We make hygiene equipment and sell it by catalogue to hospitals, care homes and laboratories, with our own service technicians.
They want a self-driving robot that takes a tower of UV-C lamps into an empty room and disinfects it.

1. We expect to sell 200 a year. Parts and assembly should cost no more than 12,000 euros each.
2. The lamps give at least 190 W of UV-C, all round, over at least the heights from 0.5 to 1.35 m. They are a standard type, and one can be changed on the ward with hand tools.
3. It runs for 1.9 hours with all lamps lit. It charges in 4 hours at our existing dock: 28.8 V, 20 A, two sprung contacts 36 mm apart across the direction of travel, which reach from 30 to 45 mm above the floor.
4. It is at most 550 mm wide and 1.8 m high, turns on the spot within a circle of 850 mm, and weighs at most 115 kg.
5. It travels at 1.5 m/s between rooms, climbs and holds on ramps of 1 in 8, and crosses bevelled door sills 10 mm high.
6. It stops for people and obstacles, and notices table edges and beds above floor level. It may touch furniture only at a creep. The lamps go out when a person comes near. These functions must reach performance level d.
7. A standing user works it from a touch screen. A push of 200 N at the screen, from any side, must neither damage the robot nor tip it over.
8. One person can wheel a dead robot away. The battery comes out without lifting the robot.
9. It works indoors, to IP20. Its surfaces are wiped with disinfectant and stand in its own UV-C.

# The design

**What the ward asks of the machine**

I plan for 100 kg. On a ramp of 1 in 8 the weight pulls back with 981 N × 0.124 = 122 N. The other hard case is the 200 N push at the screen, about 0.88 m up just under the display, and 0.99 m at the top edge. The lamps set the power, the battery and the height.

**Eight lamps round a column**

I use eight high-output T12 lamps of 72 W, each giving 27 W of UV-C: 216 W in all. They are 1.2 m long. Lamps of 1.5 m, starting at the same 354 mm, would end at 1.85 m and break the height limit. Sixteen 26 mm lamps of 36 W would draw the same power, but with 29 mm gaps their ring would be about 308 mm across, and they need twice the holders. Eight T12 lamps make a ring of 214 mm, also with 29 mm gaps.

The ballasts need a home. The base is full, so they stand in two tiers inside a 130 mm aluminium column within the ring. A fan in the cap's throat draws air up past them. The column shades the inward half of each lamp, so the dose in a room must be measured.

**One clamp for the tower**

Four flat bars inside the column carry the ballasts and act as ties. They end 2 mm short of the column's top, so their M6 screws clamp the column and not the bars. At 4.5 N m each screw pulls about 4.5 / (0.2 × 0.006) = 3,750 N. The 15 kN together put 9.5 MPa into the column. The plates at its two ends are 10 mm thick.

The cap is formed from flame-retardant polycarbonate, 1.5 mm thick, because four person-sensing radars look out through it. A metal cap would blind them.

**Sprung drive wheels, rigid castors**

Two driven wheels near the middle turn the robot on the spot. The tail sweeps a radius of 372 mm. Four castors carry the rest. If everything were rigid, the drive wheels would hang about 14 mm clear at the foot of the ramp. If the castors were sprung, the safety scanner's plane would tilt on braking. So the castors are rigid and the wheels are sprung, with 16 mm of droop.

Each spring gives about 90 N at 231 mm from the pivot. At the wheel, 145 mm from the pivot, that is 144 N, and the drive's own weight brings it to about 200 N.

Upward, a wheel has only 4 mm before hard buffers meet. That is deliberate: the wheels then prop the robot against rolling. The price is a rocking ride over sills.

**Twenty to one in a swinging case**

The ramp asks 61 N at each tyre, or 6.1 N m, and rolling drag adds about 1 N m. A 150 W motor of 0.45 N m through 20:1 at 92% gives just over 8.2 N m, and 16.5 N m at peak. At 3,200 rpm the robot does 1.68 m/s.

A single stage from an 18-tooth pinion of module 1 would need a gear 360 mm across, beside a 200 mm wheel. Two stages, 18:90 and 18:72, fit in a milled aluminium case that is also the suspension arm.

At peak the slow stage carries 16.5 / 0.054 = 306 N on a 14 mm face, about 47 MPa at the pinion's tooth root. If the whole weight came on one wheel, the outer 6004 bearing would see 981 × 73 / 42 = 1,700 N, well within its static rating of about 5 kN. The motor brake of 0.4 N m holds at least 80 N at each tyre, against the 61 N needed.

**Seeing people, touching furniture**

The safety scanner looks out through a slot 34 mm high round the nose. A laser on each flank scans an upright plane for table edges and beds. Two sonar pairs watch the rear. The safety controller cuts drives and lamps in two ways each.

The bumper leads the covers by 13 mm and slides 12 mm on two rods in linear bearings. It trips after about 2 mm. From 0.1 m/s the robot should stop within the 10 mm that are left.

**The screen's legs**

Each leg is a 20 × 2 mm steel tube with a tapered web welded behind it. The legs are short, as a screen 100 mm higher would let a push tip the robot at a tenth less force. The display's middle is 0.93 m up, and leans back toward a standing user's eyes. Half the push, 100 N at 547 mm above the foot, would bend the bare tube about 6 mm. With the web it bends about 0.9 mm. The highest stress is then about 39 MPa, in the bare tube just above the web. Sideways the web hardly helps: a push at the top edge gives at most about 100 × 655 / 464 = 141 MPa, of the steel's 355. The deck's flexing adds more; I estimate 4 mm at the screen. The housing's top edge is hollowed to stay 21 mm behind the rear lamp.

**Plates and formed covers for 200 a year**

The cost aim rules out injection moulds for seven large covers. They are vacuum formed in 3 mm ABS, which asks for draft and open edges, then trimmed and painted against UV-C and disinfectant. The lower ones hang on magnets and pegs, except the bumper, which is screwed on.

The frame is laser-cut plate. The floor is 10 mm steel, where weight helps stability. The deck is 8 mm aluminium; in steel it would add about 10 kg high up. Small odd shapes such as the screen shells and laser guards are sintered nylon, which needs no tool. Motors, brakes, bearings, castors, lamps, ballasts, scanners and most electronics are bought; three kinds of small circuit board are our own.

**Battery, dock and cables**

The 25.6 V, 75 Ah battery holds 1,920 Wh, and its protection cuts off once 60 Ah, or 1,536 Wh, are out. At 780 W that is 1.97 hours, and it stays so until the battery has aged to 80%. One of just 60 Ah would fall short after losing 4%. At about 300 Wh a litre the cells take 6.4 of the case's 10.7 litres. The battery slides in low from the rear, behind a steel door whose vents are 10 mm wide to keep fingers out. Two nickel-plated copper contacts under the floor lie 36 mm up and 36 mm apart, to suit the dock. A cord socket behind the door's cover charges a flat battery where it stands.

The heaviest cables stay on the shelf over the floor, and each stud there has a silicone boot. Lamp leads climb inside the column, out of the radiation. The screen's cables run inside one leg tube.

**Building and servicing it**

Drives are built on the bench and enter sideways through the wheel arches. Then come the scanner and the bumper's slide, the shelf with its electronics, the deck with the tower frame, the legs, top cover, screen, column, cap, lamps and dome. Battery, bumper and lower covers go on last.

To change a lamp, the technician takes three screws out of the dome, pulls off the upper holder, lifts the lamp 85 mm, swings its foot out and draws it down. The rear lamp swings through a neighbour's place, so that neighbour comes out first. A failed ballast means taking off cap and column in the workshop.

For a dead robot, a button releases the brakes for up to 60 s at a time while there is power. Without power, the side covers come off, and four screws out of each wheel let it turn freely on its hub.

**Check against the brief**

1. Volume: suits these processes. Cost: not costed, so parts and assembly must be priced before release; formed covers, laser-cut plates and bought drive parts serve it.
2. UV-C power and heights: met with new lamps, 216 W, of which about 216 × 1.07 / 1.2 = 193 W comes from their bare length, from 428 mm to about 1.5 m. Wear of 2% takes that under 190 W: does the buyer count new lamps? If not, stronger ones are needed, and a larger battery with them. All round: missed, as the screen and its legs shade a strip straight behind; the robot treats on the move, and its path has to make up for that. Will the buyer take all-round cover over a whole run instead? Dose in the room: to be tested. Lamp change: met.
3. Run time: 1.97 hours by calculation, but the 780 W is an estimate. The draw must be measured, and may be 1,536 / 1.9 = 808 W at most. To last down to the usual 80%, the battery must hold 1.9 × 780 / 0.8 = 1,853 Wh; it holds 1,920 Wh. Dock contacts: met. Charging: about 3.5 hours estimated for the 60 Ah that it gives, to be tested. All 75 Ah would take about 3.5 × 75 / 60 = 4.4 hours, over the 4 allowed, hence the cut-off.
4. Width: met, 501 mm over the laser guards. Height: met, 1,600 mm. Turning circle: met, 744 mm. Mass: met, 100 kg.
5. Speed: met, 1.68 m/s. Ramp: met on torque and brakes. Grip there: to be tested; climbing takes about 71 N at a tyre that carries 200 N, a friction of 0.36. With the ballast of point 7 it takes about 71 × 1.15 = 82 N, a friction of 0.41 and all the rated torque, so ramp and sills must be tried at 115 kg. Sills of 10 mm: to be tested; the robot rides on its buffers there, needs most of the peak torque and should cross rolling.
6. Stopping, touching only at a creep, and lamps out: to be tested and assessed for level d. The radars have only 10 × 22 × 16 mm each, and types with safety outputs tend to be larger, so this choice may reopen the cap. Level d is missed for table edges, beds and whatever stands behind, as the flank lasers and sonars report only to the computer. Safety-rated sensors on the safety controller must replace them, and the radars must be certified for level d; room and cost are to be worked out.
7. Push of 200 N on the screen: strength to be tested. The nylon back nears its long-term limit at about 195 N; a shove is brief, but that is short of 200 N, so the back must be thicker round its saddles. Tipping: missed sideways, at an estimated 169 N, and about 98 N at the cap. With the screen 100 mm higher it would be 152 N. Forward and backward it is about 223 N after driving forward. Backward it is missed after reversing, at about 156 × 981 / 882 = 174 N, as the rear castors then stand 44 mm further in. On the screen as it stands, these forces are for a push 0.88 m up. At the top edge each force falls to 882 / 990 = 0.89 of that, about 151 N sideways and 199 N forward, so forward is just missed too. Even on rigid wheels, 200 N sideways there would need them 200 × 990 / 981 = 202 mm from the middle; here they are at 190 mm, and the suspension's give leaves only 152 mm of that. The base must widen toward 550 mm, with rigid castors further out and ballast in the floor up to the full 115 kg. Each tipping line must then stay more than 200 × 990 / 1,128 = 176 mm from the centre of gravity, however castors and suspension stand; sideways, wheels 24 mm further out raise today's 152 mm to about 176 mm, which leaves nothing over, so the suspension must also give less.
8. Dead robot: met, as rolling drag asks a push of about 2 × 1 / 0.1 = 20 N on the level, and the ramp 122 N more. Battery: met, it slides out at the rear.
9. IP20 and resistance of the paint, and of bare plastics such as the lower stop button: to be tested.

The model that follows doesn't have the wider base with its ballast, the stiffer suspension, the thicker screen back, or the safety-rated sensors, yet. It can't be released before these are in and proven, the tests and pricing above are done, and the buyer has answered on all-round cover and worn lamps.

design.py (build123d, millimetres) builds the pieces and their assembly, and ends with product, the parts list, where each made piece names the folder of its shop programs. Its other words: bodies: what moves as one, the first standing still; joins: how the copies of a body hold; joints: a tree, each at 0 in the pose drawn; stops: copies that meet at the end of a range; couples: gears, screws, belts and cables; rolls: how it runs on the floor; springs: their two ends; order: each copy with the way it comes from, and how far; show: about six seconds of the product at work; along: threaded on before the wire is fixed; yearly: how many are made in a year; spec: the ratings, loads, sizes and flows of such a product; drives: what moves each axis; harnesses: wires and cables with their ends, holds and runs, cut to length. Part 1 of 5:

FILE: design.py
"""UV-C disinfection robot: a differential-drive base with a lamp tower and a touch screen.

x points forward, y to the left and z up, from the floor midway between the drive wheels.
"""
import functools
import math

from build123d import *


UP = (Align.CENTER, Align.CENTER, Align.MIN)
DOWN = (Align.CENTER, Align.CENTER, Align.MAX)
SIDES = (1, -1)  # left, right
PITCH = {3: 0.5, 4: 0.7, 5: 0.8, 6: 1, 8: 1.25}  # ISO metric coarse
CLEAR = {3: 3.4, 4: 4.5, 5: 5.5, 6: 6.6, 8: 9}  # ISO 273 medium
NUTS = {3: (5.5, 2.4), 4: (7, 3.2), 5: (8, 4.7), 6: (10, 5.2)}  # ISO 4032: across flats, height
LUG_T, TERMINAL_NUT = 0.8, (1.6, 4)  # a ring terminal; the room under a unit's terminal nut, and its height

# ---- Hull: an oval of four tangent arcs, which bulges at its waist
NOSE_X, NOSE_R = 100, 225
TAIL_X, TAIL_R = -129, 243
HALF_WIDTH = 245
WAIST_Z, BULGE, BULGE_SPAN = 190, 15, 140
HULL_LEVELS = range(WAIST_Z - 160, WAIST_Z + 161, 80)
SKIRT_Z, SEAM_Z, SEAM = 45, 328, 2
SKIN, GLUE = 3, 0.18  # wall of the formed covers, and a glue line on them
SLOT_Z, SLOT_H, SLOT_LIP = 186, 34, 11  # scanner slot and its turned-in lips
SIDE_Y, SCARF = 196, 0.8  # the side covers lie outside this plane; the end covers meet them there in a scarf
BEVEL_W, BEVEL_ANGLE = 18, 9  # a bevel runs down each side cover's front edge into the seam
DOOR_Y, DOOR_TOP = 216, 292  # the battery door's cover
ARCH_RISE, ARCH_DRAFT = 4.5, 30
ARCH_REAR = ((-84, 30), (-160, 200), (-112, 345))
ARCH_FRONT = ((38, 345), (108, 170), (78, 30))
DISC_Z, DISC_D, DISC_FLOOR, DISC_DRAFT, DISC_WALL = 180, 170, 226, 15, 3.2
RECESS_PROUD, LIP_THINNING = 0.11, 0.1  # allowances for paint and a full wall, and for the sheet's draw over the slot's lips
DISC_NOTCHES, NOTCH_TIP, NOTCH_ROOT, NOTCH_W = (90, 210, 330), 110, 74, 46
DISC_BOARD_D, DISC_PLUG_R, DISC_PLUG_HOLE, DISC_SCREW_R, WASHER_T = 130, 58, 16, 32, 0.5  # light ring behind the disc
LENS_D, LENS_CROWN_D, LENS_H, LENS_WALL = 166, 176, 11, 2
BUMPER_NOTCH_W, BUMPER_NOTCH_H, BUMPER_NOTCH_R = 204, 26, 20
BUMPER_PROUD, BUMPER_TRAVEL = 13, 12  # it leads the fixed covers through its whole stroke
BUMPER_END_X, BUMPER_GAP, BUMPER_DRAFT, BUMPER_END_R = 167, 3, 3, 8  # its ends turn back, and slide inside the side covers
BUMPER_ROOM = (BUMPER_END_X - BUMPER_TRAVEL - BUMPER_GAP, SIDE_Y - 10)  # the corner that the plates keep free for them

# ---- Top cover: height, inset from the oval, and how far the tail arc has moved forward
TOP_Z = 420
TOP_ROWS = ((320, 13, 0), (334, 15, 0), (347, 19, 1), (358, 27, 5), (373, 43, 18), (389, 61, 36), (404, 79, 52), (415, 97, 62), (TOP_Z, 120, 66))
POD_X, POD_Y, POD_Z, POD_R, POD_DRAFT = -90, 222, 373, 41, 4
FACET_LOW, FACET_HIGH, REAR_FACET_LOW, REAR_FACET_HIGH, FACET_DEPTH = (64, 210, 355), (0, 147, 413), (-170, 186, 376), (-122, 94, TOP_Z), 4
LASER_HEAD_D, LASER_HEAD_L, LASER_PORT = 44, 24, 45  # each pod holds a laser that scans an upright plane along the flank, up past the cap
GUARD_D, GUARD_RISE, GUARD_WALL, GUARD_BRIDGE = 56, 27, 4.5, 80  # the white guard over it, and the degrees of its bridge
STOP_AT, STOP_LEAN, STOP_PAD_D = (-290, 0, 386), 24, 44  # the lower stop button stands between the legs
STOP_HOLE, STOP_HEAD_D, STOP_COLLAR_D, STOP_COLLAR_H, STOP_RISE, STOP_DEPTH, STOP_TRAVEL = 22.3, 40, 30, 10, 25, 28, 4

# ---- Chassis
FLOOR_Z, FLOOR_T, SHELF_Z, SHELF_T, DECK_Z, DECK_T = 100, 10, 222, 5, 322, 8
FLOOR_TOP, SHELF_TOP, DECK_TOP = FLOOR_Z + FLOOR_T, SHELF_Z + SHELF_T, DECK_Z + DECK_T
PLATE_INSET = 20
BATTERY, RAIL_T, RAIL_Y, SOCKET_Z = (334, 184, 174), 3, 70, 252
BAY_PLAY, BAY_HEADROOM, SOCKET_LEAD = 2, 3, 4  # beside and over a pack that varies by 1 mm; the floating socket's lead-in catches more than that
BATTERY_Z = FLOOR_TOP + GLUE + RAIL_T
CORD_AT, CORD_SOCKET_D, CORD_PORT = (72, 240), 24, 32  # the battery's socket for the charging cord, and its hole in the door: y and z
BAY_REAR, BAY_FRONT, BAY_Y, WALL_T, BULKHEAD_TOP = -290, 48, BATTERY[1] / 2 + BAY_PLAY, 10, 286
WALL_Y = BAY_Y + WALL_T / 2
WALL_FOOT_X, WALL_HEAD_X, BULKHEAD_Z, DOOR_Z = (-282, -130, -30, 35), (-215, -125, 52), (195, 270), (135, 270)
WALL_NOTCHES = ((-258, 44), (-40, 100))  # cable ways over the battery: middle, length
KEEPER, KEEPER_X, KEEPER_HOLES = (130, 14, 10), -163, 100  # two keepers stop the battery from jumping
KEEPER_Z = BATTERY_Z + BATTERY[2] + BAY_HEADROOM + KEEPER[1] / 2
DOOR_T, DOOR_PAD_T = 3, BAY_FRONT - BATTERY[0] - BAY_REAR + 2  # the pad is squeezed by a third
GUIDE, GUIDE_HOLES, GUIDE_X, GUIDE_Y, ROD_D, ROD_Z = (70, 42, 28), (50, 30.5), 223, 85, 12, FLOOR_TOP + 15  # SC12LUU linear bearing units
CARRIER, CARRIER_X, PAD, PAD_Y, PAD_LIP = (222, 20, 12), 284, (26, 40), 104, 8  # the bar on the rods; the bumper's pads are screwed on top of it
FLAG, FLAG_REACH, SWITCH, SWITCH_GAP = (62, 20, 3), 38, (22, 28, 12), 0.5  # a steel flag on each rod leaves its switch as the bumper gives way
POST_D, SHELF_POSTS, DECK_POSTS = 12, ((162, 95), (-128, 143), (-282, 116)), ((150, 186),)
TRAY_POSTS = ((208, 150), (CARRIER_X - BUMPER_TRAVEL - POST_D / 2, 66))  # the front pair ends the bumper's stroke
TRAY_Z, TRAY_T, BAFFLE = 162, 3, ((203, 60), (132, 188))
CABLE_SLOT, CABLE_SLOT_X, FLOOR_HOLE, GROMMET_HOLE = (44, 156), 160, (155, 0), {"small": 14, "large": 44}
SONAR_FLOOR_HOLE, SONAR_HOLE = (-283, -138), (-272, -150)
DECK_HOLES = ((-150, -150), (140, -85))
CASTERS = ((216, 85), (-235, 122))  # as far out as their sweep inside the skirt allows
CASTER_D, CASTER_W, CASTER_TRAIL, CASTER_PLATE, CASTER_HOLES = 75, 25, 22, (77, 67, 2.5), (61.5, 51.5)
CHARGE_X, CHARGE_Z, CHARGE_T, CHARGE_POSTS, CONTACT, CONTACT_Y, CONTACT_HOLES = 75, 42, 8, (64, 84), (64, 24, 6), 18, 44
CONTACT_SLEEVE = (10, 5.3, 18)  # pad, sleeve and cable lug are clamped metal on metal
BRACKET_T, BRACKET_W, BRACKET_SCREW, MAGNET_D, MAGNET_T = 2, 20, 21, 15, 3
PEG_D, PEG_L, PEG_SLOT_H, PEG_SLOT_L = 4, 6, 5, {"floor": 6.5, "shelf": 9, "deck": 6.5}  # pegs in the ring magnets carry the covers in the brackets' slots
BRACKETS = {  # the face that it stands on, the magnet's height, and the ways that its copies face
    "floor": (FLOOR_TOP, 136, (76.5, 95, -76.5, -95, 124, -124)),
    "shelf": (SHELF_TOP, 251, (25, -25, 143, -143)),
    "deck": (DECK_Z, 304, (78.5, 98, -78.5, -98, 0, 165, -165))}
SCANNER_X, SCANNER, SCANNER_Z, SCANNER_HOLES, CRADLE_T = 249, (102, 106, 80), 140, ((208, 153), (242, 153)), 4
CRADLE_BOLT_Y, CRADLE_FLOAT, LARGE_WASHER = 35, 1, (12, 4.3, 1.6)  # the cradle's two halves float in wide holes, and so take the scanner's width
LASER_X, LASER, LASER_HOLES = 272, (50, 50, 56), 40
SONAR_ANGLE, SONAR_INSET, SONAR_Z, SONAR_PITCH, SONAR_PORT = 166, 28, 78, 26, 20  # their beams of 60 degrees meet 170 mm behind the tail

# ---- Drives. Two spur stages, 18:90 and 18:72, in a case that is also the suspension arm.
WHEEL_D, WHEEL_W, WHEEL_Y = 200, 50, 190
AXLE_Z = WHEEL_D / 2
PINION_TEETH, FAST_MODULE, FAST_TEETH, SLOW_MODULE, SLOW_TEETH, BACKLASH = 18, 1, 90, 1.5, 72, 0.08
LAY_ANGLE, MOTOR_ANGLE = 20, 34
DROOP, BUMP = 6.4, 1.6  # a wheel drops 16 mm, 2 more than the foot of a ramp of 1 in 8 asks; after 4 mm of rise its buffers prop the robot against rolling
PIVOT = (145, -48)  # places in a drive are x and height from the axle; the pivot is low, so that braking takes little load off the wheel
LID_Y, LID_T, ROOM, CASE_T, BOSS_D, BOSS_H, CASE_WALL = 108, 15, 30, 40, 54, 11, 9
CASE_Y = LID_Y + LID_T
EDGE_BREAK = 0.4  # round both faces of case and lid, and round the boss
AXLE_ROOM, LAY_ROOM, MOTOR_ROOM = 58, 48.5, 17  # radii
AXLE_BEARING, LAY_BEARING, SEAL, BUSH = (20, 27, 42, 12), (10, 15.1, 26, 8), (20, 35, 7), (12, 18, 12, 24, 3)  # 6004, 6000
FAST_AT, FAST_W, SLOW_AT, SLOW_W = 3, 10, 14, 14  # gears, from the lid
LAY_D, GEAR_SEAT, HUB_BORE, HUB_Y, HUB_L, HUB_D, HUB_FLANGE, WHEEL_PCD, PRESS, PLAY = 14, 22, 16, 178, 29, 32, (70, 12, 20), 52, 0.03, 0.03
HUB_WASHER_D, WHEEL_FLOAT = 40, 0.3  # with its four screws out, a wheel turns on the hub behind this washer: so a dead robot is wheeled away
GEAR_LEAD, SEAL_LEAD, BORE_LEAD, SEAL_SHOULDER = (1.5, 0.4), (3, 1), 0.5, 30  # lead-in cones: length, depth
MOTOR_D, MOTOR_L, MOTOR_SHAFT, MOTOR_FLAT, MOTOR_PILOT, MOTOR_PCD, BRAKE_L, BRAKE_PCD, ENCODER_L, ENCODER_PCD = 75, 59, 8, 1, 25, 38, 25, 40, 16, 26
REAR_SHAFT, BRAKE_D, ENCODER_D = 6, 46, 33
CLEVIS_CHEEK, CLEVIS_W, CLEVIS_BRIDGE, CLEVIS_SCREWS = 12, 28, 18, (-18, 0, 18)
CLEVIS_DROP = FLOOR_Z - AXLE_Z - PIVOT[1]
CLEVIS_GAP = CASE_T + 2 * BUSH[4] + 0.3
SPRING_X, SPRING_Y, LUG, SPRING_D, SPRING_WIRE, SPRING_COILS, SPRING_FREE = -86, CASE_Y + CASE_T / 2, (47, 65.2), 38, 2.8, 7, 101
SPRING_L = SHELF_Z - AXLE_Z - LUG[1]  # 2.05 N/mm; each drive wheel carries 200 N, and 130 N at the foot of that ramp
BUFFER_D, BUFFER_H, DROOP_BUFFER_H, BUFFER_STUD = 25, 25, 10, 10  # two hard buffers seat the spring and meet at full bump; a low one ends the droop
LUG_BUFFER_X, SHELF_BUFFER_X = SPRING_X - 2, SPRING_X + 2  # the lug moves forward as it rises
BUMPER_SPRING = {"outer": 16, "wire": 1, "active_coils": 6, "free_length": 38, "fitted_length": CARRIER_X - GUIDE_X - GUIDE[0] / 2}

# ---- Electric units on the shelf and the deck: middle, size, and screws from the middle
UNITS = {
    "Inverter": ((-125, 153), (220, 90, 60), ((-116, -30), (-116, 20), (116, -5), (116, 35))),
    "Fuse block": ((140, 110), (84, 44, 33), ((-48, 0), (48, 0))),
    "Return bar": ((112, -10), (18, 100, 23), ((0, -56), (0, 56))),
    "Motor amplifier": ((250, 0), (70, 120, 30), ((-25, -66), (-25, 66), (5, -66), (5, 66))),
    "Computer": ((-185, -155), (110, 90, 52), ((-61, -20), (-61, 35), (61, -35), (61, 35)))}
CONTACTORS, CONTACTOR_D, CONTACTOR_H, CONTACTOR_FEET, CONTACTOR_STUDS = ((58, 172, 0), (222, 118, 90)), 42, 44, 27, 11  # lamps, drives
RESISTOR_LEAD, BOOT_D, BOOT_H, BOOT_WALL, BOOT_TAIL = 1.6, 14, 11.5, 1.2, (15, 12)  # a push-on boot shrouds each stud and nut, and its tail the lug: length, width
SAFETY_AT, SAFETY, DIN_RAIL = (160, -140), (67.5, 76, 52), (35, 7.5, 76)  # EN 60715 rail
BOARD_AT, BOARD, BOARD_HOLES, BOARD_LIFT, PCB = (5, -155), (160, 74), (76, 66), 8, 1.6
SPEEDS, PULSES = ("SPEED1", "SPEED2"), ("TEST1", "TEST2")  # from the safety controller; the board only passes these on, and what comes back
CLEARS, PANELS, RELEASES = ("CLEAR1", "CLEAR2"), ("PANEL1", "PANEL2"), ("RELEASE1", "RELEASE2")  # on the board's plugs no input lies beside its own test pulse
BOARD_PLUGS = {  # what it serves, JST series, middle, turn, and the nets from pin 1 on
    "J1": ("supply", "VH", (58, 27), 0, ("VBAT", "GND")),
    "J2": ("computer", "VH", (-69, 0), 90, ("VBAT", "GND", "PC_TX", "PC_RX")),
    "J3": ("safety controller", "PH", (48, -27), 0, ("SAFE_24V", "GND", "LAMPS", "SAFE", *SPEEDS, "TEST3", *PULSES, *CLEARS, *PANELS, *RELEASES, "START")),
    "J4": ("left disc", "XH", (16, 27), 0, ("+24V", "DISC")),
    "J5": ("right disc", "XH", (-30, -27), 0, ("+24V", "DISC")),
    "J6": ("sonars", "XH", (-55, -27), 0, ("+5V", "GND", "SONAR_L", "+5V", "GND", "SONAR_R")),
    "J7": ("cap", "PH", (-20, 27), 0, ("+24V", "GND", "BEACON", "BUZZER", *SPEEDS, *PULSES, *CLEARS)),
    "J8": ("screen buttons", "PH", (-56, 27), 0, ("ON_OFF", "GND", "TEST3", *PULSES, *RELEASES, *PULSES, *PANELS, "START")),
    "J9": ("battery data", "XH", (36, 27), 0, ("SDA", "SCL", "GND", "ON_OFF"))}
SPEAKERS, AERIALS, FOOT_T = ((-100, 36), (-100, -36)), ((-215, -150), (-215, 150)), 3

# ---- Tower
TOWER_X, HEIGHT = -15, 1600
TUBES, TUBE_R = 8, 88
LAMP_L, LAMP_D, PIN_D, PIN_L, PIN_PITCH = 1199.4, 38, 2.4, 7, 12.7  # T12 lamps with G13 caps to IEC 60061
HOLDER_D, HOLDER_FACE, HOLDER_EAR, HOLDER_SCREW, TERMINAL_R, HOLDER_DROP, PIN_FUNNEL = 26, 10, 3, 28, 61, 15, 2.5
SLEEVE_D, SLEEVE_L, SLEEVE_TOP, SLEEVE_GRIP = 51, 34, 3, 1  # each upper holder is pushed on: its sleeve grips the lamp, and sits in the upper plate like a grommet
HEAD_RISE, HEAD_TERMINAL_R, HEAD_TERMINAL_Z = 28, 70, 8
# To change a lamp: dome off, pull off its upper holder, lift it 85 mm, swing its foot out and draw it down. The rear one swings through a neighbour's place.
LAMP_HOLE, CAP_LAMP_HOLE, CAP_LAMP_Z = 40, SLEEVE_D - SLEEVE_GRIP, 1460  # a lamp tilts 14 degrees in the holes of cap and upper plate; the cooling air leaves round it
COLUMN_D, COLUMN_WALL, COLUMN_TOP, CAP_SEAM = 130, 4, 1444, 0.5  # the tube ends in a seam under the cap's trumpet
COLLAR_D, COLLAR_H, COLLAR_EDGE_R, GASKET_T, GASKET_GRIP = 228, 6, 3, 2, 1  # the gasket under the collar hugs the lamps and the column
CAP_D, CAP_WALL, RIM_Z, RIM_H, FLARE_Z, FLARE_R, FLARE_ANGLE = 266, 1.5, 1520, 20, 1454, 62, 60
CAP_DRAFT = 3  # the cap is the radars' window: plastic, and half a wave thick at 60 GHz
DOME_D, DOME_Z, DOME_WALL, DOME_SCREW_R = CAP_D, RIM_Z + RIM_H + 1, 2, 125  # the dome stands on a seal on top of the rim, and sheds liquid outside it
FLANGE_D, FLANGE_T, FLANGE_PCD, FLANGE_HOLE, PLATE_T, FRAME_TURN = 160, 10, 130, 50, 4, 22.5
UPRIGHT_R, UPRIGHT, BALLAST, BALLAST_Z, BALLAST_HOLES = 50, (12, 25), (21, 30, 360), (680, 1140), 350
CLAMP_T, CLAMP_GAP = 10, 2  # the uprights are tie bars: they end short, and their top screws, set to 4.5 N m, clamp the column between middle plate and fan plate
FAN, FAN_T, FAN_HOLES, FOOT_CABLE_R, CAP_CABLE_R = 80, 25, 71.5, 48, 66
LAMP_WAY, CABLE_WAY, WAY_D, WAY_CHAMFER = (46, 19), (45, 29), (6.5, 7.5), 1  # wires pass the fan's plate here, seen from an upright, in holes chamfered at both ends
BEACON_D, BEACON_LIFT, BEACON_HOLES = 120, 40, 70
RADAR, RADAR_R, RADAR_LIFT, RADAR_TILT = (10, 22, 16), 112, 6, 35  # the person sensors look out and down through the cap, from 25 degrees up to plumb down
RADAR_NOTCH_R, RADAR_NOTCH_W, SEAT_W, SEAT_T, SEAT_SCREW_R = 107, 44, 38, 4, 96  # the upper plate is cut away under each
COLUMN_PAD, COLUMN_STUD_Z, EARTH_TURN, FRAME_STUD_R, PLATE_STUD_R = 5.5, COLUMN_TOP - 19, FRAME_TURN + 90, 50, 110  # centring pads and earth studs
PERSON_CHAINS = [(f"TEST{n}", *(f"LINK{n}_{k}" for k in (1, 2, 3)), f"CLEAR{n}") for n in (1, 2)]  # each loop runs through a contact of every sensor
BEACON_PLUG_R, BEACON_UNDER_R = 50, 20  # the sensors' plugs lie at its edge, between the lamps; the others hang under it
BEACON_PLUGS = {  # what it serves, its bearing, and the nets from pin 1 on
    "J1": ("control", 135, BOARD_PLUGS["J7"][4]), "J2": ("fan", -45, ("+24V", "GND")),
    **{f"J{k + 3}": ("person sensor", 90 * k, ("+5V", "GND", *SPEEDS, *(chain[k + i] for i in (0, 1) for chain in PERSON_CHAINS))) for k in range(4)}}
MIDDLE_TOP, UPPER_Z, FAN_Z = TOP_Z - SKIN, RIM_Z + CAP_WALL, COLUMN_TOP + CLAMP_T
UPPER_TOP = UPPER_Z + PLATE_T
BEACON_Z, HEAD_Z = UPPER_TOP + BEACON_LIFT, UPPER_TOP + HEAD_RISE
LAMP_Z = HEAD_Z - LAMP_L
LOWER_TOP = LAMP_Z - HOLDER_FACE + HOLDER_EAR + HOLDER_DROP + PLATE_T

# ---- Legs (height, rear edge, front edge) and screen
LEG_Y, LEG_HALF, LEG_WALL, LEG_EDGE_R, LEG_DRAFT, LEG_FOOT_Z, LEG_TOP_Z = 86, 12.1, 2, 8, 5, 343, 748
LEG_ROWS = ((335, -322, -172), (380, -322, -173), (425, -321, -183), (475, -318, -208), (523, -313, -232), (586, -306, -247), (670, -295, -250), (756, -285, -246))
CORE_X, CORE_D, CORE_WALL, CORE_BEND_Z, CORE_BEND_R, CORE_ARM, CORE_HOLES, CORE_FOOT, CORE_SCREWS = -266, 20, 2, 758, 50, 115, (26, 104), (84, 56, 5), (64, 42)
FOOT_X, WEB_T, WEB_FOOT, WEB_TIP, WEB_TOP = CORE_X - 12, 5, 36, 7, 700  # a web welded behind each core stiffens it
CORE_PORT, CORE_SEAT = 6.5, 7.48  # the screen's screws pass through one wall and bear inside the other, clear of the cables
SCREEN_TILT, SCREEN_NECK, SCREEN_W, SCREEN_H, SCREEN_HALF, SCREEN_WALL, NECK_WALL = 29, 44, 208, 220, 20, 3.5, 2.5
NECK_W, BACK_CROWN, CROWN_AT, BACK_R, BACK_EDGE_R, BEZEL_EDGE_R = 39, 16, 138, 520, 6, 9  # the necks run on from the legs round the knee; the housing's back is crowned
DISPLAY, DISPLAY_AT, DISPLAY_HOLES, WINDOW = (182, 108, 7), 185, (174, 98), (155, 88)  # 7 inch
BUTTON_D, BUTTONS, PANEL_STOP = 16, [(x, 84) for x in (28, 2, 54)], (-40, 92)  # start, brake release, on and off; and the upper stop button
RELEASE_GUARD = (24, 19.5, 6)  # a collar round the brake release: outside, inside, height
RELIEF_X, RELIEF_R = -109, 34  # the housing's top edge is hollowed, 21 mm clear of the rear lamp
RELIEF_LAND = 1.6  # the hollow's slanted wall ends this thick at the shells' seam
SHELL_SCREWS = ((-58, 58), (58, 58), (-58, 250), (58, 250))
SADDLE_PAD_D, SADDLE_PAD_T = 70, 5
PILLAR_D, PILLAR_PLAY, PILLAR_SOCKET_H, SHELL_BOSS_D = 9, 0.5, 2, 12.5
PILLAR_FLOAT, SHELL_HOLE = 1, 4  # a slotted socket and wide screw holes take up the 0.7 mm by which two sintered shells differ


def polar(radius, angle, x=0, y=0):
    return x + radius * math.cos(math.radians(angle)), y + radius * math.sin(math.radians(angle))


def slope(angle):
    return math.tan(math.radians(angle))


def circle_of(radius, count, first=0, x=0, y=0):
    return [polar(radius, first + 360 * k / count, x, y) for k in range(count)]


def corners(size, x=0, y=0):
    return [(x + i * size[0] / 2, y + j * size[1] / 2) for i in (-1, 1) for j in (-1, 1)]


def both_sides(*points):
    return [(x, side * y) for x, y in points for side in SIDES]


def holes(diameter, points):
    """Round holes in the open sketch."""
    with Locations(*points):
        Circle(diameter / 2, mode=Mode.SUBTRACT)


def rod(diameter, start, end, mode=Mode.ADD):
    """A cylinder along z in the open part."""
    with Locations((0, 0, start)):
        Cylinder(diameter / 2, end - start, align=UP, mode=mode)


def bore(diameter, start, end):
    rod(diameter, start, end, Mode.SUBTRACT)


def tapped(d, depth):
    """A blind thread down from z = 0, drilled three pitches deeper."""
    bore(d, -depth, 0)
    bore(round(d - PITCH[d], 1), -depth - 3 * PITCH[d], 0)


def tube(outer, inner, length):
    with BuildPart() as part:
        rod(outer, 0, length)
        bore(inner, 0, length)
    return part.part


def mirrored(piece):
    with BuildPart() as part:
        mirror(piece, about=Plane.XZ)
    return part.part


COLLAR_SCREWS = circle_of(102, 4, FRAME_TURN)


# ================================================================ Covers

def flank_centre(tail_x=TAIL_X):
    """Centre of the left flank's arc, which touches the nose and tail arcs."""
    near, far = 0, 5000
    for _ in range(60):
        depth = (near + far) / 2
        to_nose, to_tail = (math.sqrt((depth + HALF_WIDTH - r) ** 2 - depth ** 2) for r in (NOSE_R, TAIL_R))
        near, far = (depth, far) if to_nose + to_tail < NOSE_X - tail_x else (near, depth)
    return NOSE_X - to_nose, -depth


def on_oval(angle, inset=0, tail_x=TAIL_X):
    """The point of the oval that faces this way (0 is forward)."""
    x, y = flank_centre(tail_x)
    nose, tail = (math.degrees(math.atan2(-y, end - x)) for end in (NOSE_X, tail_x))
    if abs(angle) <= nose:
        return polar(NOSE_R - inset, angle, NOSE_X)
    if abs(angle) >= tail:
        return polar(TAIL_R - inset, angle, tail_x)
    return polar(HALF_WIDTH - y - inset, angle, x, math.copysign(y, -angle))


def oval(inset, tail_x=TAIL_X):
    x, y = flank_centre(tail_x)
    nose, tail = (math.degrees(math.atan2(-y, end - x)) for end in (NOSE_X, tail_x))
    with BuildSketch() as plan:
        with BuildLine():
            for angles in ((-nose, 0, nose), (nose, 90, tail), (tail, 180, -tail), (-tail, -90, -nose)):
                ThreePointArc(*(on_oval(a, inset, tail_x) for a in angles))
        make_face()
    return plan.sketch


def tuck(z):
    """How far the hull lies inside the oval at this height."""
    return BULGE * ((z - WAIST_Z) / BULGE_SPAN) ** 2


def flank_plane(y):
    """An upright plane at this y, with the sketch's axes along x and z."""
    return Plane.XZ.offset(-y)


@functools.cache
def hull(depth):
    """The lower body, to this depth under its surface."""
    with BuildPart() as body:
        for z in HULL_LEVELS:
            with BuildSketch(Plane.XY.offset(z)):
                add(oval(tuck(z) + depth))
        loft()
    return body.part


@functools.cache
def slot_groove(depth, flank=False):
    """The groove whose flanks are the slot's lips; its floor is routed away."""
    floor = SLOT_H / 2 - 5 + depth * slope(22.5)
    with BuildPart() as groove:
        with Locations((40, 0, SLOT_Z)):
            Box(400, 600, 2 * floor + 48, align=(Align.MIN, Align.CENTER, Align.CENTER))
        if flank:  # it runs out into the light disc's recess
            split(bisect_by=Plane((DISC_D / 2 - 1, DISC_FLOOR, 0), z_dir=(1, 2, 0)).offset(-depth))
        for rise in (-floor - 25, -floor, floor, floor + 25):
            with BuildSketch(Plane.XY.offset(SLOT_Z + rise)):
                add(oval(SLOT_LIP + depth + floor - abs(rise)))
        loft(ruled=True, mode=Mode.SUBTRACT)
    return groove.part


def edge_bevel(depth):
    """What the bevel takes off the left flank."""
    with BuildPart() as bevel:
        for z in HULL_LEVELS:
            radius = NOSE_R - tuck(z)
            crease = math.degrees(math.asin(SIDE_Y / radius) + BEVEL_W / radius)
            with BuildSketch(Plane.XY.offset(z)), Locations(Location(polar(radius, crease, NOSE_X), crease - BEVEL_ANGLE)), Locations((-depth, 10)):
                Rectangle(20, 50, align=(Align.MIN, Align.MAX))
        loft()
    return bevel.part


@functools.cache
def side_form(depth):
    """The left flank with its raised arch, the light disc's recess and its three notches, and the bevel."""
    inner, outer = 200, 260
    with BuildPart() as arch:
        for y in (inner, outer):
            grow = (HALF_WIDTH - y) * slope(ARCH_DRAFT) - depth * math.hypot(1, slope(ARCH_DRAFT))
            creases = [Edge.make_three_point_arc(*crease) for crease in (ARCH_REAR, ARCH_FRONT)]
            rear, front = ([arc @ t + (arc % t).rotate(Axis.Z, 90) * grow for t in (0, 0.5, 1)] for arc in creases)
            with BuildSketch(flank_plane(y)):
                with BuildLine():
                    ThreePointArc(*rear)
                    Line(rear[-1], front[0])
                    ThreePointArc(*front)
                    Line(front[-1], rear[0])
                make_face()
        loft(ruled=True)
        add(hull(depth - ARCH_RISE), mode=Mode.INTERSECT)
    wall = DISC_WALL * depth / SKIN
    levels = [(y, (y - DISC_FLOOR) * slope(DISC_DRAFT) + wall) for y in (DISC_FLOOR - wall, outer)]
    with BuildPart() as form:
        add(hull(depth))
        add(arch.part)
        add(slot_groove(max(depth, LIP_THINNING), flank=True), mode=Mode.SUBTRACT)
        for y, grow in levels:
            with BuildSketch(flank_plane(y)), Locations((0, DISC_Z)):
                Circle(DISC_D / 2 + grow)
        loft(ruled=True, mode=Mode.SUBTRACT)
        eased = levels if depth else [(DISC_FLOOR, -0.5), (DISC_FLOOR + 0.7, 0.7 * slope(DISC_DRAFT)), levels[1]]
        for angle in DISC_NOTCHES:
            for y, grow in eased:
                with BuildSketch(flank_plane(y)):
                    with Locations(Location((0, DISC_Z), angle)):
                        Polygon((NOTCH_ROOT, 7.5 - NOTCH_W / 2), (NOTCH_TIP - 6, 0), (NOTCH_ROOT, NOTCH_W / 2 - 7.5), align=None)
                    offset(amount=grow + 2.5)
            loft(ruled=True, mode=Mode.SUBTRACT)
        if not depth:
            crest = min(form.faces(), key=lambda f: f.distance_to((-DISC_D / 2 - 30, outer, DISC_Z + 30)))
            rim = [e for e in crest.edges() if all(math.hypot(p.X, p.Z - DISC_Z) < NOTCH_TIP + 8 for p in (e @ 0, e @ 1)) and abs((e @ 0).Z - (e @ 1).Z) > 0.01]
            ridges = [e for e in form.edges() if e.center().Y > DISC_FLOOR and abs((e @ 0).Y - (e @ 1).Y) > 5 and min((e @ 0).Y, (e @ 1).Y) < DISC_FLOOR + 2
                      and math.hypot((e @ 0.5).X, (e @ 0.5).Z - DISC_Z) < DISC_D / 2 + 4]
            fillet(rim + ridges, SKIN + 1)
            crest = min(form.faces(), key=lambda f: f.distance_to((-DISC_D / 2 - 30, outer, DISC_Z + 30)))
            fillet([e for e in crest.edges() if sum(SKIRT_Z < p.Z < SEAM_Z for p in (e @ 0, e @ 1)) == 1], 5)  # the arch's creases
        add(edge_bevel(depth), mode=Mode.SUBTRACT)
    return form.part


def side_trim():
    """What is routed off a side cover, seen from the side: the scanner slot and the battery door's corner."""
    seam = [(TAIL_X - math.sqrt((TAIL_R - SKIN - tuck(z)) ** 2 - DOOR_Y ** 2) + SEAM, z) for z in (SKIRT_Z - 5, 70, 115, WAIST_Z, 250, DOOR_TOP + SEAM + 1.5)]
    with BuildSketch() as trim:
        with BuildLine():
            Spline(*seam)
            Polyline(seam[-1], (-290, seam[-1][1]), (-290, seam[0][1]), seam[0])
        make_face()
        fillet(trim.vertices().group_by(Axis.Y)[-1].sort_by(Axis.X)[-1], 6.5)
        with Locations((DISC_D / 2 + 2, SLOT_Z)):
            RectangleRounded(140, SLOT_H, 6.5, align=(Align.MIN, Align.CENTER))
    return trim.sketch


@functools.cache
def make_left_cover():
    with BuildPart() as cover:
        add(side_form(0))
        with Locations((0, SIDE_Y, SKIRT_Z)):
            Box(800, 100, SEAM_Z - SKIRT_Z, align=(Align.CENTER, Align.MIN, Align.MIN), mode=Mode.INTERSECT)
        with BuildSketch(Plane.XZ):
            add(side_trim())
        extrude(amount=300, both=True, mode=Mode.SUBTRACT)
        add(side_form(SKIN), mode=Mode.SUBTRACT)
        with BuildSketch(flank_plane(DISC_FLOOR)):  # for the light ring's plug and screws
            with Locations((0, DISC_Z + DISC_PLUG_R)):
                Circle(DISC_PLUG_HOLE / 2)
            with Locations(*circle_of(DISC_SCREW_R, 3, 90, 0, DISC_Z)):
                Circle(CLEAR[3] / 2)
        extrude(amount=2 * SKIN, both=True, mode=Mode.SUBTRACT)
    return cover.part


def make_right_cover():
    return mirrored(make_left_cover())


@functools.cache
def end_form(depth):
    with BuildPart() as form:
        add(hull(depth))
        add(slot_groove(depth), mode=Mode.SUBTRACT)
    return form.part


def end_cover(way, half_width, low, high):
    """The hull's nose (way 1) or tail (way -1) between two heights."""
    with BuildPart() as cover:
        with Locations((way * 250, 0, low)):
            Box(300, 2 * half_width, high - low, align=UP)
        add(end_form(0), mode=Mode.INTERSECT)
        add(end_form(SKIN), mode=Mode.SUBTRACT)
    return cover.part


def make_front_cover():
    return end_cover(1, SIDE_Y - SCARF, SLOT_Z + SLOT_H / 2, SEAM_Z)


def bumper_form(depth):
    with BuildPart() as form:
        add(hull(depth))
        split(bisect_by=Plane.YZ.offset(NOSE_X))
        for side in SIDES:
            flank = Plane((BUMPER_END_X, side * (SIDE_Y - BUMPER_GAP), 0), z_dir=(slope(BUMPER_DRAFT), side, 0)).offset(-depth)
            split(bisect_by=flank, keep=Keep.BOTTOM)
            fillet(form.faces().filter_by(flank)[0].edges().sort_by(Axis.X)[-1], BUMPER_END_R - depth)
        add(slot_groove(depth), mode=Mode.SUBTRACT)
    return form.part


def make_bumper():
    with BuildPart() as bumper:
        with Locations((BUMPER_END_X, 0, SKIRT_Z)):
            Box(200, 2 * SIDE_Y, SLOT_Z - SLOT_H / 2 - SKIRT_Z, align=(Align.MIN, Align.CENTER, Align.MIN))
        add(bumper_form(0), mode=Mode.INTERSECT)
        add(bumper_form(SKIN), mode=Mode.SUBTRACT)
        with BuildSketch(Plane.YZ), Locations((0, SKIRT_Z)):  # the low laser looks out here
            RectangleRounded(BUMPER_NOTCH_W, 2 * BUMPER_NOTCH_H, BUMPER_NOTCH_R)
        extrude(amount=400, mode=Mode.SUBTRACT)
    return bumper.part


def facing(angle, inset, z):
    """A place at the hull's edge, with x looking outward."""
    return Location((*on_oval(angle, inset), z), (0, 0, angle))


def make_door_cover():
    with BuildPart() as cover:
        add(end_cover(-1, DOOR_Y, SKIRT_Z, DOOR_TOP))
        with Locations(*[facing(side * SONAR_ANGLE, 0, SONAR_Z) * Rot(0, 90, 0) for side in SIDES]), GridLocations(0, SONAR_PITCH, 1, 2):
            bore(SONAR_PORT, -20, 0)  # sonar ports
    return cover.part


def make_rear_cover():
    return end_cover(-1, SIDE_Y - SCARF, DOOR_TOP + SEAM, SEAM_Z)


def pod_face(side):
    """The side laser's seat; x looks forward, z outward."""
    return Plane((POD_X, side * POD_Y, POD_Z), x_dir=(1, 0, 0), z_dir=(0, side, slope(POD_DRAFT)))


STOP_SEAT = Plane(STOP_AT, x_dir=(0, -1, 0), z_dir=(-slope(STOP_LEAN), 0, 1))
GUARD_SCREWS = both_sides(polar(GUARD_D / 2, 180 - GUARD_BRIDGE / 2))


@functools.cache
def top_form(depth):
    """The top cover's body, with a pod between two shallow facets on each side."""
    with BuildPart() as crown:
        for k, (z, inset, shift) in enumerate(TOP_ROWS):
            below, above = TOP_ROWS[max(k - 1, 0)], TOP_ROWS[min(k + 1, len(TOP_ROWS) - 1)]
            lean = math.atan2(above[1] - below[1], above[0] - below[0]) if z < TOP_Z else math.pi / 2
            with BuildSketch(Plane.XY.offset(z - depth * math.sin(lean))):
                add(oval(inset + depth * math.cos(lean), TAIL_X + shift))
        loft()
    with BuildPart() as facets:
        for start, ramps in (  # each runs out in three ramps
                (POD_X, ((FACET_LOW, (1, -0.8, -1.1)), (FACET_LOW, (0, -0.35, -1)), (FACET_HIGH, (0, -1, -0.6)))),
                (POD_X - 255, ((REAR_FACET_LOW, (0.12, -0.2, -1)), (REAR_FACET_HIGH, (0.17, -1, -1.3)), (REAR_FACET_HIGH, (1, -0.4, -1.4))))):
            with BuildPart():
                with Locations((start, LEG_Y, SEAM_Z)):
                    Box(250, 160, 100, align=Align.MIN)
                for corner, ramp in ramps:
                    split(bisect_by=Plane(corner, z_dir=ramp).offset(depth), keep=Keep.BOTTOM)
        with Locations((0, 0, -FACET_DEPTH)):
            add(crown.part, mode=Mode.SUBTRACT)
        mirror(about=Plane.XZ)
    with BuildPart() as form:
        add(crown.part)
        add(facets.part, mode=Mode.SUBTRACT)
        with Locations(STOP_SEAT.offset(-depth)):  # a flat for the stop button
            flat = STOP_PAD_D / 2 - depth * slope(22.5)
            Cone(flat + 10, flat, 10, align=DOWN)
        for side in SIDES:
            with BuildPart() as pod:
                with BuildSketch(flank_plane(side * 110)):
                    radius, drop = POD_R - depth, POD_Z - 335
                    front, rear = polar(radius, 15, POD_X, POD_Z), polar(radius, 165, POD_X, POD_Z)
                    flare = (front[1] - POD_Z + drop) * slope(15)
                    with BuildLine():
                        ThreePointArc(front, (POD_X, POD_Z + radius), rear)
                        Polyline(rear, (rear[0] - flare, POD_Z - drop), (front[0] + flare, POD_Z - drop), front)
                    make_face()
                extrude(amount=130, dir=(0, side, 0))
                split(bisect_by=pod_face(side).offset(-depth), keep=Keep.BOTTOM)
                rim = pod.faces().sort_by(Axis((0, 0, 0), (0, side, 0)))[-1].edges().sort_by(Axis.Z)[1:]
                fillet(rim, 7 - depth)
    return form.part


def leg_section(rear, front, depth):
    """Half a leg's section, on the side of +y."""
    half, lean, past = LEG_HALF - depth, slope(LEG_DRAFT), 6
    with BuildSketch() as section:
        Polygon((rear - past * lean, -past), (front + past * lean, -past), (front - half * lean, half), (rear + half * lean, half), align=None)
        fillet(section.vertices().group_by(Axis.Y)[-1], LEG_EDGE_R - depth)
    return section.sketch


def top_openings():
    """Routed from above: for the column, the lamps and the legs."""
    rear, front = LEG_ROWS[0][1] - 1.5, LEG_ROWS[2][2] + 6
    with BuildSketch() as openings:
        with Locations((TOWER_X, 0)):
            Circle(COLUMN_D / 2 + 0.5)
            with PolarLocations(TUBE_R, TUBES):
                Circle(LAMP_HOLE / 2)
        with Locations(*[((rear + front) / 2, side * LEG_Y) for side in SIDES]):
            RectangleRounded(front - rear, 2 * LEG_HALF + 2.6, LEG_EDGE_R + 0.5)
    return openings.sketch


def make_top_cover():
    with BuildPart() as cover:
        add(top_form(0))
        split(bisect_by=Plane.XY.offset(SEAM_Z + SEAM / 2))
        add(top_form(SKIN), mode=Mode.SUBTRACT)
        with BuildSketch(Plane.XY.offset(338)):
            add(top_openings())
            with Locations((TOWER_X, 0)), Locations(*COLLAR_SCREWS):
                Circle(CLEAR[5] / 2)
        extrude(amount=100, mode=Mode.SUBTRACT)
        with Locations(*[pod_face(side) for side in SIDES]):
            Cylinder(LASER_PORT / 2, 4 * SKIN, mode=Mode.SUBTRACT)
            with Locations(*GUARD_SCREWS):
                Cylinder(CLEAR[3] / 2, 4 * SKIN, mode=Mode.SUBTRACT)
        with Locations(STOP_SEAT):
            Cylinder(STOP_HOLE / 2, 4 * SKIN, mode=Mode.SUBTRACT)
    return cover.part


def make_laser_guard():
    """A cap over the side laser's window, on a bridge in the blind sector behind it."""
    with BuildPart() as guard:
        with BuildSketch():
            with BuildLine():
                CenterArc((0, 0), GUARD_D / 2, 180 - GUARD_BRIDGE / 2, GUARD_BRIDGE)
                offset(amount=GUARD_WALL)
            make_face()
        extrude(amount=GUARD_RISE - 2)
        fillet(guard.faces().sort_by(Axis.Z)[-1].edges(), 2)
        with BuildPart() as cap:
            rod(GUARD_D, GUARD_RISE - GUARD_WALL, GUARD_RISE)
            fillet(cap.edges().sort_by(Axis.Z)[-1], 3)
        with Locations(*GUARD_SCREWS):  # for heat-set inserts
            bore(4, 0, 7)
    return guard.part


def crown_form(diameter, height, depth, past=0):
    """A spherical cap on z = 0, or run on below it."""
    radius = (diameter ** 2 / 4 + height ** 2) / (2 * height)
    with BuildPart() as form:
        with BuildSketch(Plane.XZ):
            with Locations((0, height - radius)):
                Circle(radius - depth)
            with Locations((0, -past)):
                Rectangle(diameter, 2 * height + past, align=Align.MIN, mode=Mode.INTERSECT)
        revolve(axis=Axis.Z)
    return form.part


def make_light_disc():
    with BuildPart() as disc:
        rod(LENS_D, 0, LENS_H + 1)
        add(crown_form(LENS_CROWN_D, LENS_H, 0), mode=Mode.INTERSECT)
        add(crown_form(LENS_CROWN_D, LENS_H, LENS_WALL), mode=Mode.SUBTRACT)
    return disc.part


@functools.cache
def leg_form(depth):
    edges = [Edge.make_spline([Vector(row[k], 0, row[0]) for row in LEG_ROWS]) for k in (1, 2)]
    low, high, sections = LEG_ROWS[0][0], LEG_ROWS[-1][0], 16
    with BuildPart() as form:
        for k in range(sections):
            level = Plane.XY.offset(low + 1 + (high - low - 2) * k / (sections - 1))
            rear, front = (edge.closest_points(Face.make_rect(900, 900, level))[0] for edge in edges)
            with BuildSketch(level):
                add(leg_section(rear.X + depth, front.X - depth / edges[1].tangent_at(front).Z, depth))
        loft()
    return form.part


@functools.cache
def make_left_leg_skin():
    with BuildPart() as skin:
        add(leg_form(0))
        with Locations((0, GLUE / 2, LEG_FOOT_Z)):
            Box(800, 20, LEG_TOP_Z - LEG_FOOT_Z, align=(Align.CENTER, Align.MIN, Align.MIN), mode=Mode.INTERSECT)
        add(leg_form(LEG_WALL), mode=Mode.SUBTRACT)
    return skin.part


def make_right_leg_skin():
    return mirrored(make_left_leg_skin())


# ================================================================ Chassis

CASTER_BOLTS = [p for x, y in both_sides(*CASTERS) for p in corners(CASTER_HOLES, x, y)]
WALL_FEET = both_sides(*[(x, WALL_Y) for x in WALL_FOOT_X], (BAY_FRONT + WALL_T / 2, 65))
WALL_HEADS = both_sides(*[(x, WALL_Y) for x in WALL_HEAD_X])
LOWER_POSTS = both_sides(*SHELF_POSTS)
DROOP_BUFFERS, SHELF_BUFFERS = both_sides((LUG_BUFFER_X, SPRING_Y)), both_sides((SHELF_BUFFER_X, SPRING_Y))
CLEVIS_BOLTS = both_sides(*[(PIVOT[0], SPRING_Y + y) for y in CLEVIS_SCREWS])
GUIDE_BOLTS, ROD_X = both_sides(*corners(GUIDE_HOLES, GUIDE_X, GUIDE_Y)), GUIDE_X - GUIDE[0] / 2
SWITCHES, SWITCH_HOLES = both_sides((ROD_X + SWITCH_GAP + SWITCH[0] / 2, GUIDE_Y + FLAG_REACH)), both_sides((3, 10))
SWITCH_BOLTS = [(x + i, y + j) for x, y in SWITCHES for i, j in SWITCH_HOLES]
CRADLE_X = sum(x for x, _ in SCANNER_HOLES) / 2
CRADLE_BOLTS = corners((30, 2 * CRADLE_BOLT_Y), CRADLE_X)
LASER_BOLTS = [(LASER_X + LASER_HOLES / 2, LASER_HOLES / 2), (LASER_X + LASER_HOLES / 2, -LASER_HOLES / 2)]
SONAR_PLACES = [facing(side * SONAR_ANGLE, SONAR_INSET, FLOOR_Z) * Rot(180, 0, 0) for side in SIDES]
SONAR_FEET = ((-8, 32), (-8, -32))
BAFFLE_L, BAFFLE_HOLES = math.dist(*BAFFLE), ((-12, 32), (-12, -32))
BAFFLE_PLACES = [Plane(((BAFFLE[0][0] + BAFFLE[1][0]) / 2, side * (BAFFLE[0][1] + BAFFLE[1][1]) / 2, SHELF_Z), z_dir=(0, 0, -1),
                       x_dir=(BAFFLE[0][1] - BAFFLE[1][1], side * (BAFFLE[1][0] - BAFFLE[0][0]), 0)).location for side in SIDES]
UNIT_BOLTS = [(x + i, y + j) for (x, y), _, feet in UNITS.values() for i, j in feet] + [p for x, y, turn in CONTACTORS for p in circle_of(CONTACTOR_FEET, 2, turn, x, y)]
RAIL_BOLTS = circle_of(DIN_RAIL[2] / 2 - 7, 2, 0, *SAFETY_AT)
BOARD_SCREWS = [(i * BOARD_HOLES[0], j * BOARD_HOLES[1] / 2) for i in (-1, 0, 1) for j in (-1, 1)]
BOARD_POSTS = [(BOARD_AT[0] + x, BOARD_AT[1] + y) for x, y in BOARD_SCREWS]
LEG_BOLTS = [p for side in SIDES for p in corners(CORE_SCREWS, FOOT_X, side * LEG_Y)]
SPEAKER_FEET, AERIAL_FEET = circle_of(39, 2), circle_of(18, 2, 90)
SPEAKER_BOLTS, AERIAL_BOLTS = ([(x + i, y + j) for x, y in places for i, j in feet] for places, feet in ((SPEAKERS, SPEAKER_FEET), (AERIALS, AERIAL_FEET)))
UPRIGHT_ANGLES = [FRAME_TURN + 45 + 90 * k for k in range(4)]
UPRIGHTS = [polar(UPRIGHT_R, a) for a in UPRIGHT_ANGLES]


def spots(places, points):
    """Where these points of a piece lie in plan, for each of its places."""
    return [tuple((place * Pos(*p)).position)[:2] for place in places for p in points]


def bracket_places(kind):
    foot, magnet, angles = BRACKETS[kind]
    inset = tuck(magnet) + SKIN + (MAGNET_T + 0.15) / math.cos(math.radians(bracket_lean(kind)))
    return [facing(a, inset, foot) * Rot(180 * (magnet < foot), 0, 0) for a in angles]


def bracket_lean(kind):
    """How far the cover leans outward, going away from the bracket's foot."""
    foot, magnet, _ = BRACKETS[kind]
    return math.degrees(math.atan(tuck(magnet - 0.5) - tuck(magnet + 0.5))) * math.copysign(1, magnet - foot)


def bracket_bolts(kind):
    return spots(bracket_places(kind), [(-BRACKET_SCREW, 0)])

def make_floor_plate():
    front = PIVOT[0] - CLEVIS_W / 2 - 2
    with BuildPart() as plate:
        with BuildSketch():
            add(oval(PLATE_INSET + 2))
            with Locations(*both_sides((front, WHEEL_Y + 20))):  # wheel arches, through which the drives come out
                RectangleRounded(front + WHEEL_D / 2 + 7, 100, 8, align=(Align.MAX, Align.CENTER), mode=Mode.SUBTRACT)
            with Locations(*both_sides((front, LID_Y + 46.5))):  # the gear cases swing here
                RectangleRounded(front + AXLE_ROOM + CASE_WALL + 7, 100, 6, align=(Align.MAX, Align.CENTER), mode=Mode.SUBTRACT)
            with Locations(*both_sides((BUMPER_ROOM[0], BUMPER_ROOM[1] + 50))):
                RectangleRounded(100, 100, 3, align=(Align.MIN, Align.CENTER), mode=Mode.SUBTRACT)
            holes(8, CASTER_BOLTS)
            holes(CLEAR[5], WALL_FEET + LOWER_POSTS + both_sides(*TRAY_POSTS))
            holes(CLEAR[6], CLEVIS_BOLTS)
            holes(6, DROOP_BUFFERS)
            holes(5, corners(CHARGE_POSTS, CHARGE_X))
            holes(4 + 2 * CRADLE_FLOAT, CRADLE_BOLTS)
            holes(4, GUIDE_BOLTS + SPEAKER_BOLTS + bracket_bolts("floor") + spots(SONAR_PLACES, SONAR_FEET))
            holes(CLEAR[3], LASER_BOLTS)
            holes(3, SWITCH_BOLTS)
            holes(GROMMET_HOLE["large"], [FLOOR_HOLE])
            holes(GROMMET_HOLE["small"], [SONAR_FLOOR_HOLE])
        extrude(amount=FLOOR_T)
    return plate.part


def make_shelf():
    with BuildPart() as plate:
        with BuildSketch():
            add(oval(PLATE_INSET))
            Rectangle(800, 2 * (DISC_FLOOR - 2 * SKIN), mode=Mode.INTERSECT)  # clear of the light discs
            with Locations((BAY_REAR + 2, 0)):  # and of the door
                RectangleRounded(100, 2 * WALL_Y + 26, 2, align=(Align.MAX, Align.CENTER), mode=Mode.SUBTRACT)
            with Locations((BAY_FRONT + WALL_T + 1, 0)):  # round the battery bay
                RectangleRounded(500, 2 * (BAY_Y + WALL_T + 1), 2, align=(Align.MAX, Align.CENTER), mode=Mode.SUBTRACT)
            holes(12, both_sides((BAY_FRONT + WALL_T / 2, BAY_Y + WALL_T + 1)))  # for the heads of the bulkhead's screws
            with Locations((CABLE_SLOT_X, 0)):
                RectangleRounded(*CABLE_SLOT, 15, mode=Mode.SUBTRACT)
            holes(CLEAR[5], both_sides(*DECK_POSTS))
            holes(4, UNIT_BOLTS + RAIL_BOLTS + bracket_bolts("shelf") + spots(BAFFLE_PLACES, BAFFLE_HOLES))
            holes(3, BOARD_POSTS)
            holes(GROMMET_HOLE["small"], [SONAR_HOLE])
        extrude(amount=SHELF_T)
        with Locations((0, 0, SHELF_T)), Locations(*LOWER_POSTS):
            countersunk(5)
        with Locations((0, 0, SHELF_T)), Locations(*SHELF_BUFFERS):
            countersunk(6)
    return plate.part


def countersunk(d):
    """For a screw to ISO 10642."""
    CounterSinkHole(CLEAR[d] / 2, 1.12 * d, counter_sink_angle=90)


def make_deck():
    with BuildPart() as plate:
        with BuildSketch():
            add(oval(PLATE_INSET - 1))  # its edge backs the top cover's skirt
            holes(CLEAR[5], WALL_HEADS + both_sides(*DECK_POSTS))
            holes(CLEAR[8], circle_of(FLANGE_PCD / 2, 6, FRAME_TURN, TOWER_X))
            holes(11, [(TOWER_X + x, y) for x, y in UPRIGHTS])  # the tie screws' heads locate the tower
            holes(5, LEG_BOLTS)
            holes(4, bracket_bolts("deck") + AERIAL_BOLTS)
            holes(GROMMET_HOLE["large"], [(TOWER_X, 0), *DECK_HOLES])
            holes(CORE_D, [(CORE_X, -LEG_Y)])
        extrude(amount=DECK_T)
    return plate.part


def edge_at(x, y, way):
    """The middle of a wall plate's edge, with z looking out of it."""
    return Plane((x, y, WALL_T / 2), z_dir=(*way, 0))


def make_bay_wall():
    """Drawn flat: x as in the robot, y up from the floor plate."""
    height = DECK_Z - FLOOR_TOP
    with BuildPart() as wall:
        with BuildSketch():
            with Locations((BAY_REAR, 0)):
                Rectangle(BAY_FRONT + WALL_T - BAY_REAR, height, align=Align.MIN)
            for x, length in WALL_NOTCHES:
                with Locations((x, height)):
                    RectangleRounded(length, 60, 10, mode=Mode.SUBTRACT)
            holes(CLEAR[5], [(BAY_FRONT + WALL_T / 2, z - FLOOR_TOP) for z in BULKHEAD_Z])
            holes(4, circle_of(KEEPER_HOLES / 2, 2, 0, KEEPER_X, KEEPER_Z - FLOOR_TOP))
        extrude(amount=WALL_T)
        with Locations(*[edge_at(x, 0, (0, -1)) for x in WALL_FOOT_X], *[edge_at(x, height, (0, 1)) for x in WALL_HEAD_X],
                       *[edge_at(BAY_REAR, z - FLOOR_TOP, (-1, 0)) for z in DOOR_Z]):
            tapped(5, 15)
    return wall.part


def make_bulkhead():
    with BuildPart() as wall:
        with BuildSketch():
            Rectangle(2 * BAY_Y, BULKHEAD_TOP - FLOOR_TOP, align=(Align.CENTER, Align.MIN))
            with Locations((0, SOCKET_Z - FLOOR_TOP)):  # the battery's plug comes through here
                RectangleRounded(64, 24, 5, mode=Mode.SUBTRACT)
            holes(4, circle_of(44, 2, 0, 0, SOCKET_Z - FLOOR_TOP))
        extrude(amount=WALL_T)
        with Locations(*[edge_at(y, 0, (0, -1)) for _, y in WALL_FEET[-2:]], *[edge_at(side * BAY_Y, z - FLOOR_TOP, (side, 0)) for side in SIDES for z in BULKHEAD_Z]):
            tapped(5, 15)
    return wall.part


DOOR_BOLTS = [(side * WALL_Y, z - FLOOR_TOP) for side in SIDES for z in DOOR_Z]


def make_battery_door():
    with BuildPart() as door:
        with BuildSketch():
            with Locations((0, sum(DOOR_Z) / 2 - FLOOR_TOP)):
                RectangleRounded(2 * WALL_Y + 20, DOOR_Z[1] - DOOR_Z[0] + 24, 6)
                with GridLocations(0, 100, 1, 2):
                    SlotOverall(100, 10, mode=Mode.SUBTRACT)  # vents
            holes(CLEAR[5], DOOR_BOLTS)
            holes(CORD_PORT, [(CORD_AT[0], CORD_AT[1] - FLOOR_TOP)])
        extrude(amount=DOOR_T)
    return door.part


def make_door_pad():
    with BuildPart() as pad:
        with BuildSketch():
            RectangleRounded(150, 30, 4)
        extrude(amount=DOOR_PAD_T)
    return pad.part


def make_battery_rail():
    with BuildPart() as rail:
        with BuildSketch():
            RectangleRounded(BATTERY[0] - 10, 20, 4)
        extrude(amount=RAIL_T)
    return rail.part


def make_battery_keeper():
    with BuildPart() as keeper:
        with BuildSketch() as side:
            Rectangle(*KEEPER[:2])
            chamfer(side.vertices(), 4)
            holes(CLEAR[4], circle_of(KEEPER_HOLES / 2, 2))
        extrude(amount=KEEPER[2])
    return keeper.part


def post(length):
    with BuildPart() as part:
        rod(POST_D, 0, length)
        with Locations(Pos(0, 0, length), Rot(180, 0, 0)):
            tapped(5, 15)
    return part.part


def make_shelf_post():
    return post(SHELF_Z - FLOOR_TOP)


def make_deck_post():
    return post(DECK_Z - SHELF_TOP)


def make_tray_post():
    return post(TRAY_Z - FLOOR_TOP)


def bent_strip(outside, thickness, width):
    """Sheet bent at a radius of its thickness; outside runs anticlockwise along its outer face, in x and z."""
    with BuildPart() as strip:
        with BuildSketch(Plane.XZ):
            with BuildLine():
                FilletPolyline(*outside, radius=2 * thickness)
                offset(amount=thickness, side=Side.LEFT)
            make_face()
        extrude(amount=width / 2, both=True)
    return strip.part


def cover_bracket(kind):
    """A steel angle that one of the covers' magnets holds on to."""
    foot, magnet, _ = BRACKETS[kind]
    rise, lean = abs(magnet - foot), slope(bracket_lean(kind))
    with BuildPart() as bracket:
        add(bent_strip([(-BRACKET_SCREW - 8, 0), (-rise * lean, 0), (9 * lean, rise + 9)], BRACKET_T, BRACKET_W))
        with BuildSketch(), Locations((-BRACKET_SCREW, 0)):
            SlotOverall(CLEAR[4] + 3, CLEAR[4])  # the covers' seams are set in these
        extrude(amount=BRACKET_T, mode=Mode.SUBTRACT)
        with BuildSketch(Plane((0, 0, rise), x_dir=(0, 1, 0), z_dir=(1, 0, -lean))):
            SlotOverall(PEG_SLOT_L[kind], PEG_SLOT_H)
        extrude(amount=-BRACKET_T, mode=Mode.SUBTRACT)
    return bracket.part


def make_floor_bracket():
    return cover_bracket("floor")


def make_shelf_bracket():
    return cover_bracket("shelf")


def make_deck_bracket():
    return cover_bracket("deck")


def make_scanner_cradle():
    """One of two like angles, each screwed to a flank of the scanner before it is screwed down. Its x lies across the robot."""
    half, top = SCANNER[1] / 2 + CRADLE_T, SCANNER_HOLES[0][1] - FLOOR_TOP + 9
    with BuildPart() as cradle:
        add(bent_strip([(CRADLE_BOLT_Y - 12, 0), (half, 0), (half, top)], CRADLE_T, 52))
        with Locations(*[(y, x - CRADLE_X) for x, y in CRADLE_BOLTS if y > 0]):
            bore(4, 0, CRADLE_T)
        with BuildSketch(Plane.YZ), Locations(*[(x - CRADLE_X, z - FLOOR_TOP) for x, z in SCANNER_HOLES]):
            SlotOverall(CLEAR[5] + 2, CLEAR[5], rotation=90)  # the scan plane is levelled in these
        extrude(amount=half, both=True, mode=Mode.SUBTRACT)
    return cradle.part


def make_slot_baffle():
    """Closes the slot behind the scanner's field of 240 degrees."""
    with BuildPart() as baffle:
        add(bent_strip([(-19, 0), (0, 0), (0, SHELF_Z - TRAY_Z - TRAY_T - 1)], BRACKET_T, round(BAFFLE_L) - 60))
        with Locations(*BAFFLE_HOLES):
            bore(CLEAR[4], 0, BRACKET_T)
        with Locations(*both_sides((-11, 22))):  # clears the tip of a screw of the fuse block
            bore(CLEAR[5], 0, BRACKET_T)
    return baffle.part


def make_slot_tray():
    """The black floor of the scanner slot."""
    with BuildPart() as tray:
        with BuildSketch() as plan:
            add(oval(SLOT_LIP + 2 * SKIN))
            Polygon((120, 170), (143, 170), (143, 111), (186, 111), (186, 58), (400, 58), (400, 300), (120, 300), align=None, mode=Mode.INTERSECT)
            fillet([v for v in plan.vertices() if v.Y < 175], 3)
            with Locations(BUMPER_ROOM):
                RectangleRounded(100, 100, 3, align=Align.MIN, mode=Mode.SUBTRACT)
            holes(CLEAR[5], TRAY_POSTS)
        extrude(amount=TRAY_T)
    return tray.part


CONTACT_BOLTS, CONTACT_STUDS = corners((CONTACT_HOLES, 2 * CONTACT_Y)), both_sides((0, CONTACT_Y))


def make_contact_insulator():
    """Drawn with its underside up."""
    with BuildPart() as plate:
        with BuildSketch():
            RectangleRounded(CHARGE_POSTS[0] + 20, CHARGE_POSTS[1] + 20, 8)
            holes(CLEAR[5], CONTACT_BOLTS)
            holes(CONTACT_SLEEVE[0] + 0.5, CONTACT_STUDS)
        extrude(amount=CHARGE_T)
        with Locations((0, 0, CHARGE_T)), Locations(*corners(CHARGE_POSTS)):
            countersunk(5)
    return plate.part


def make_charging_contact():
    with BuildPart() as contact:
        with BuildSketch():
            RectangleRounded(*CONTACT[:2], 6)
        extrude(amount=CONTACT[2])
        with Locations((0, 0, CONTACT[2])), GridLocations(CONTACT_HOLES / 2, 0, 3, 1):
            countersunk(5)
    return contact.part
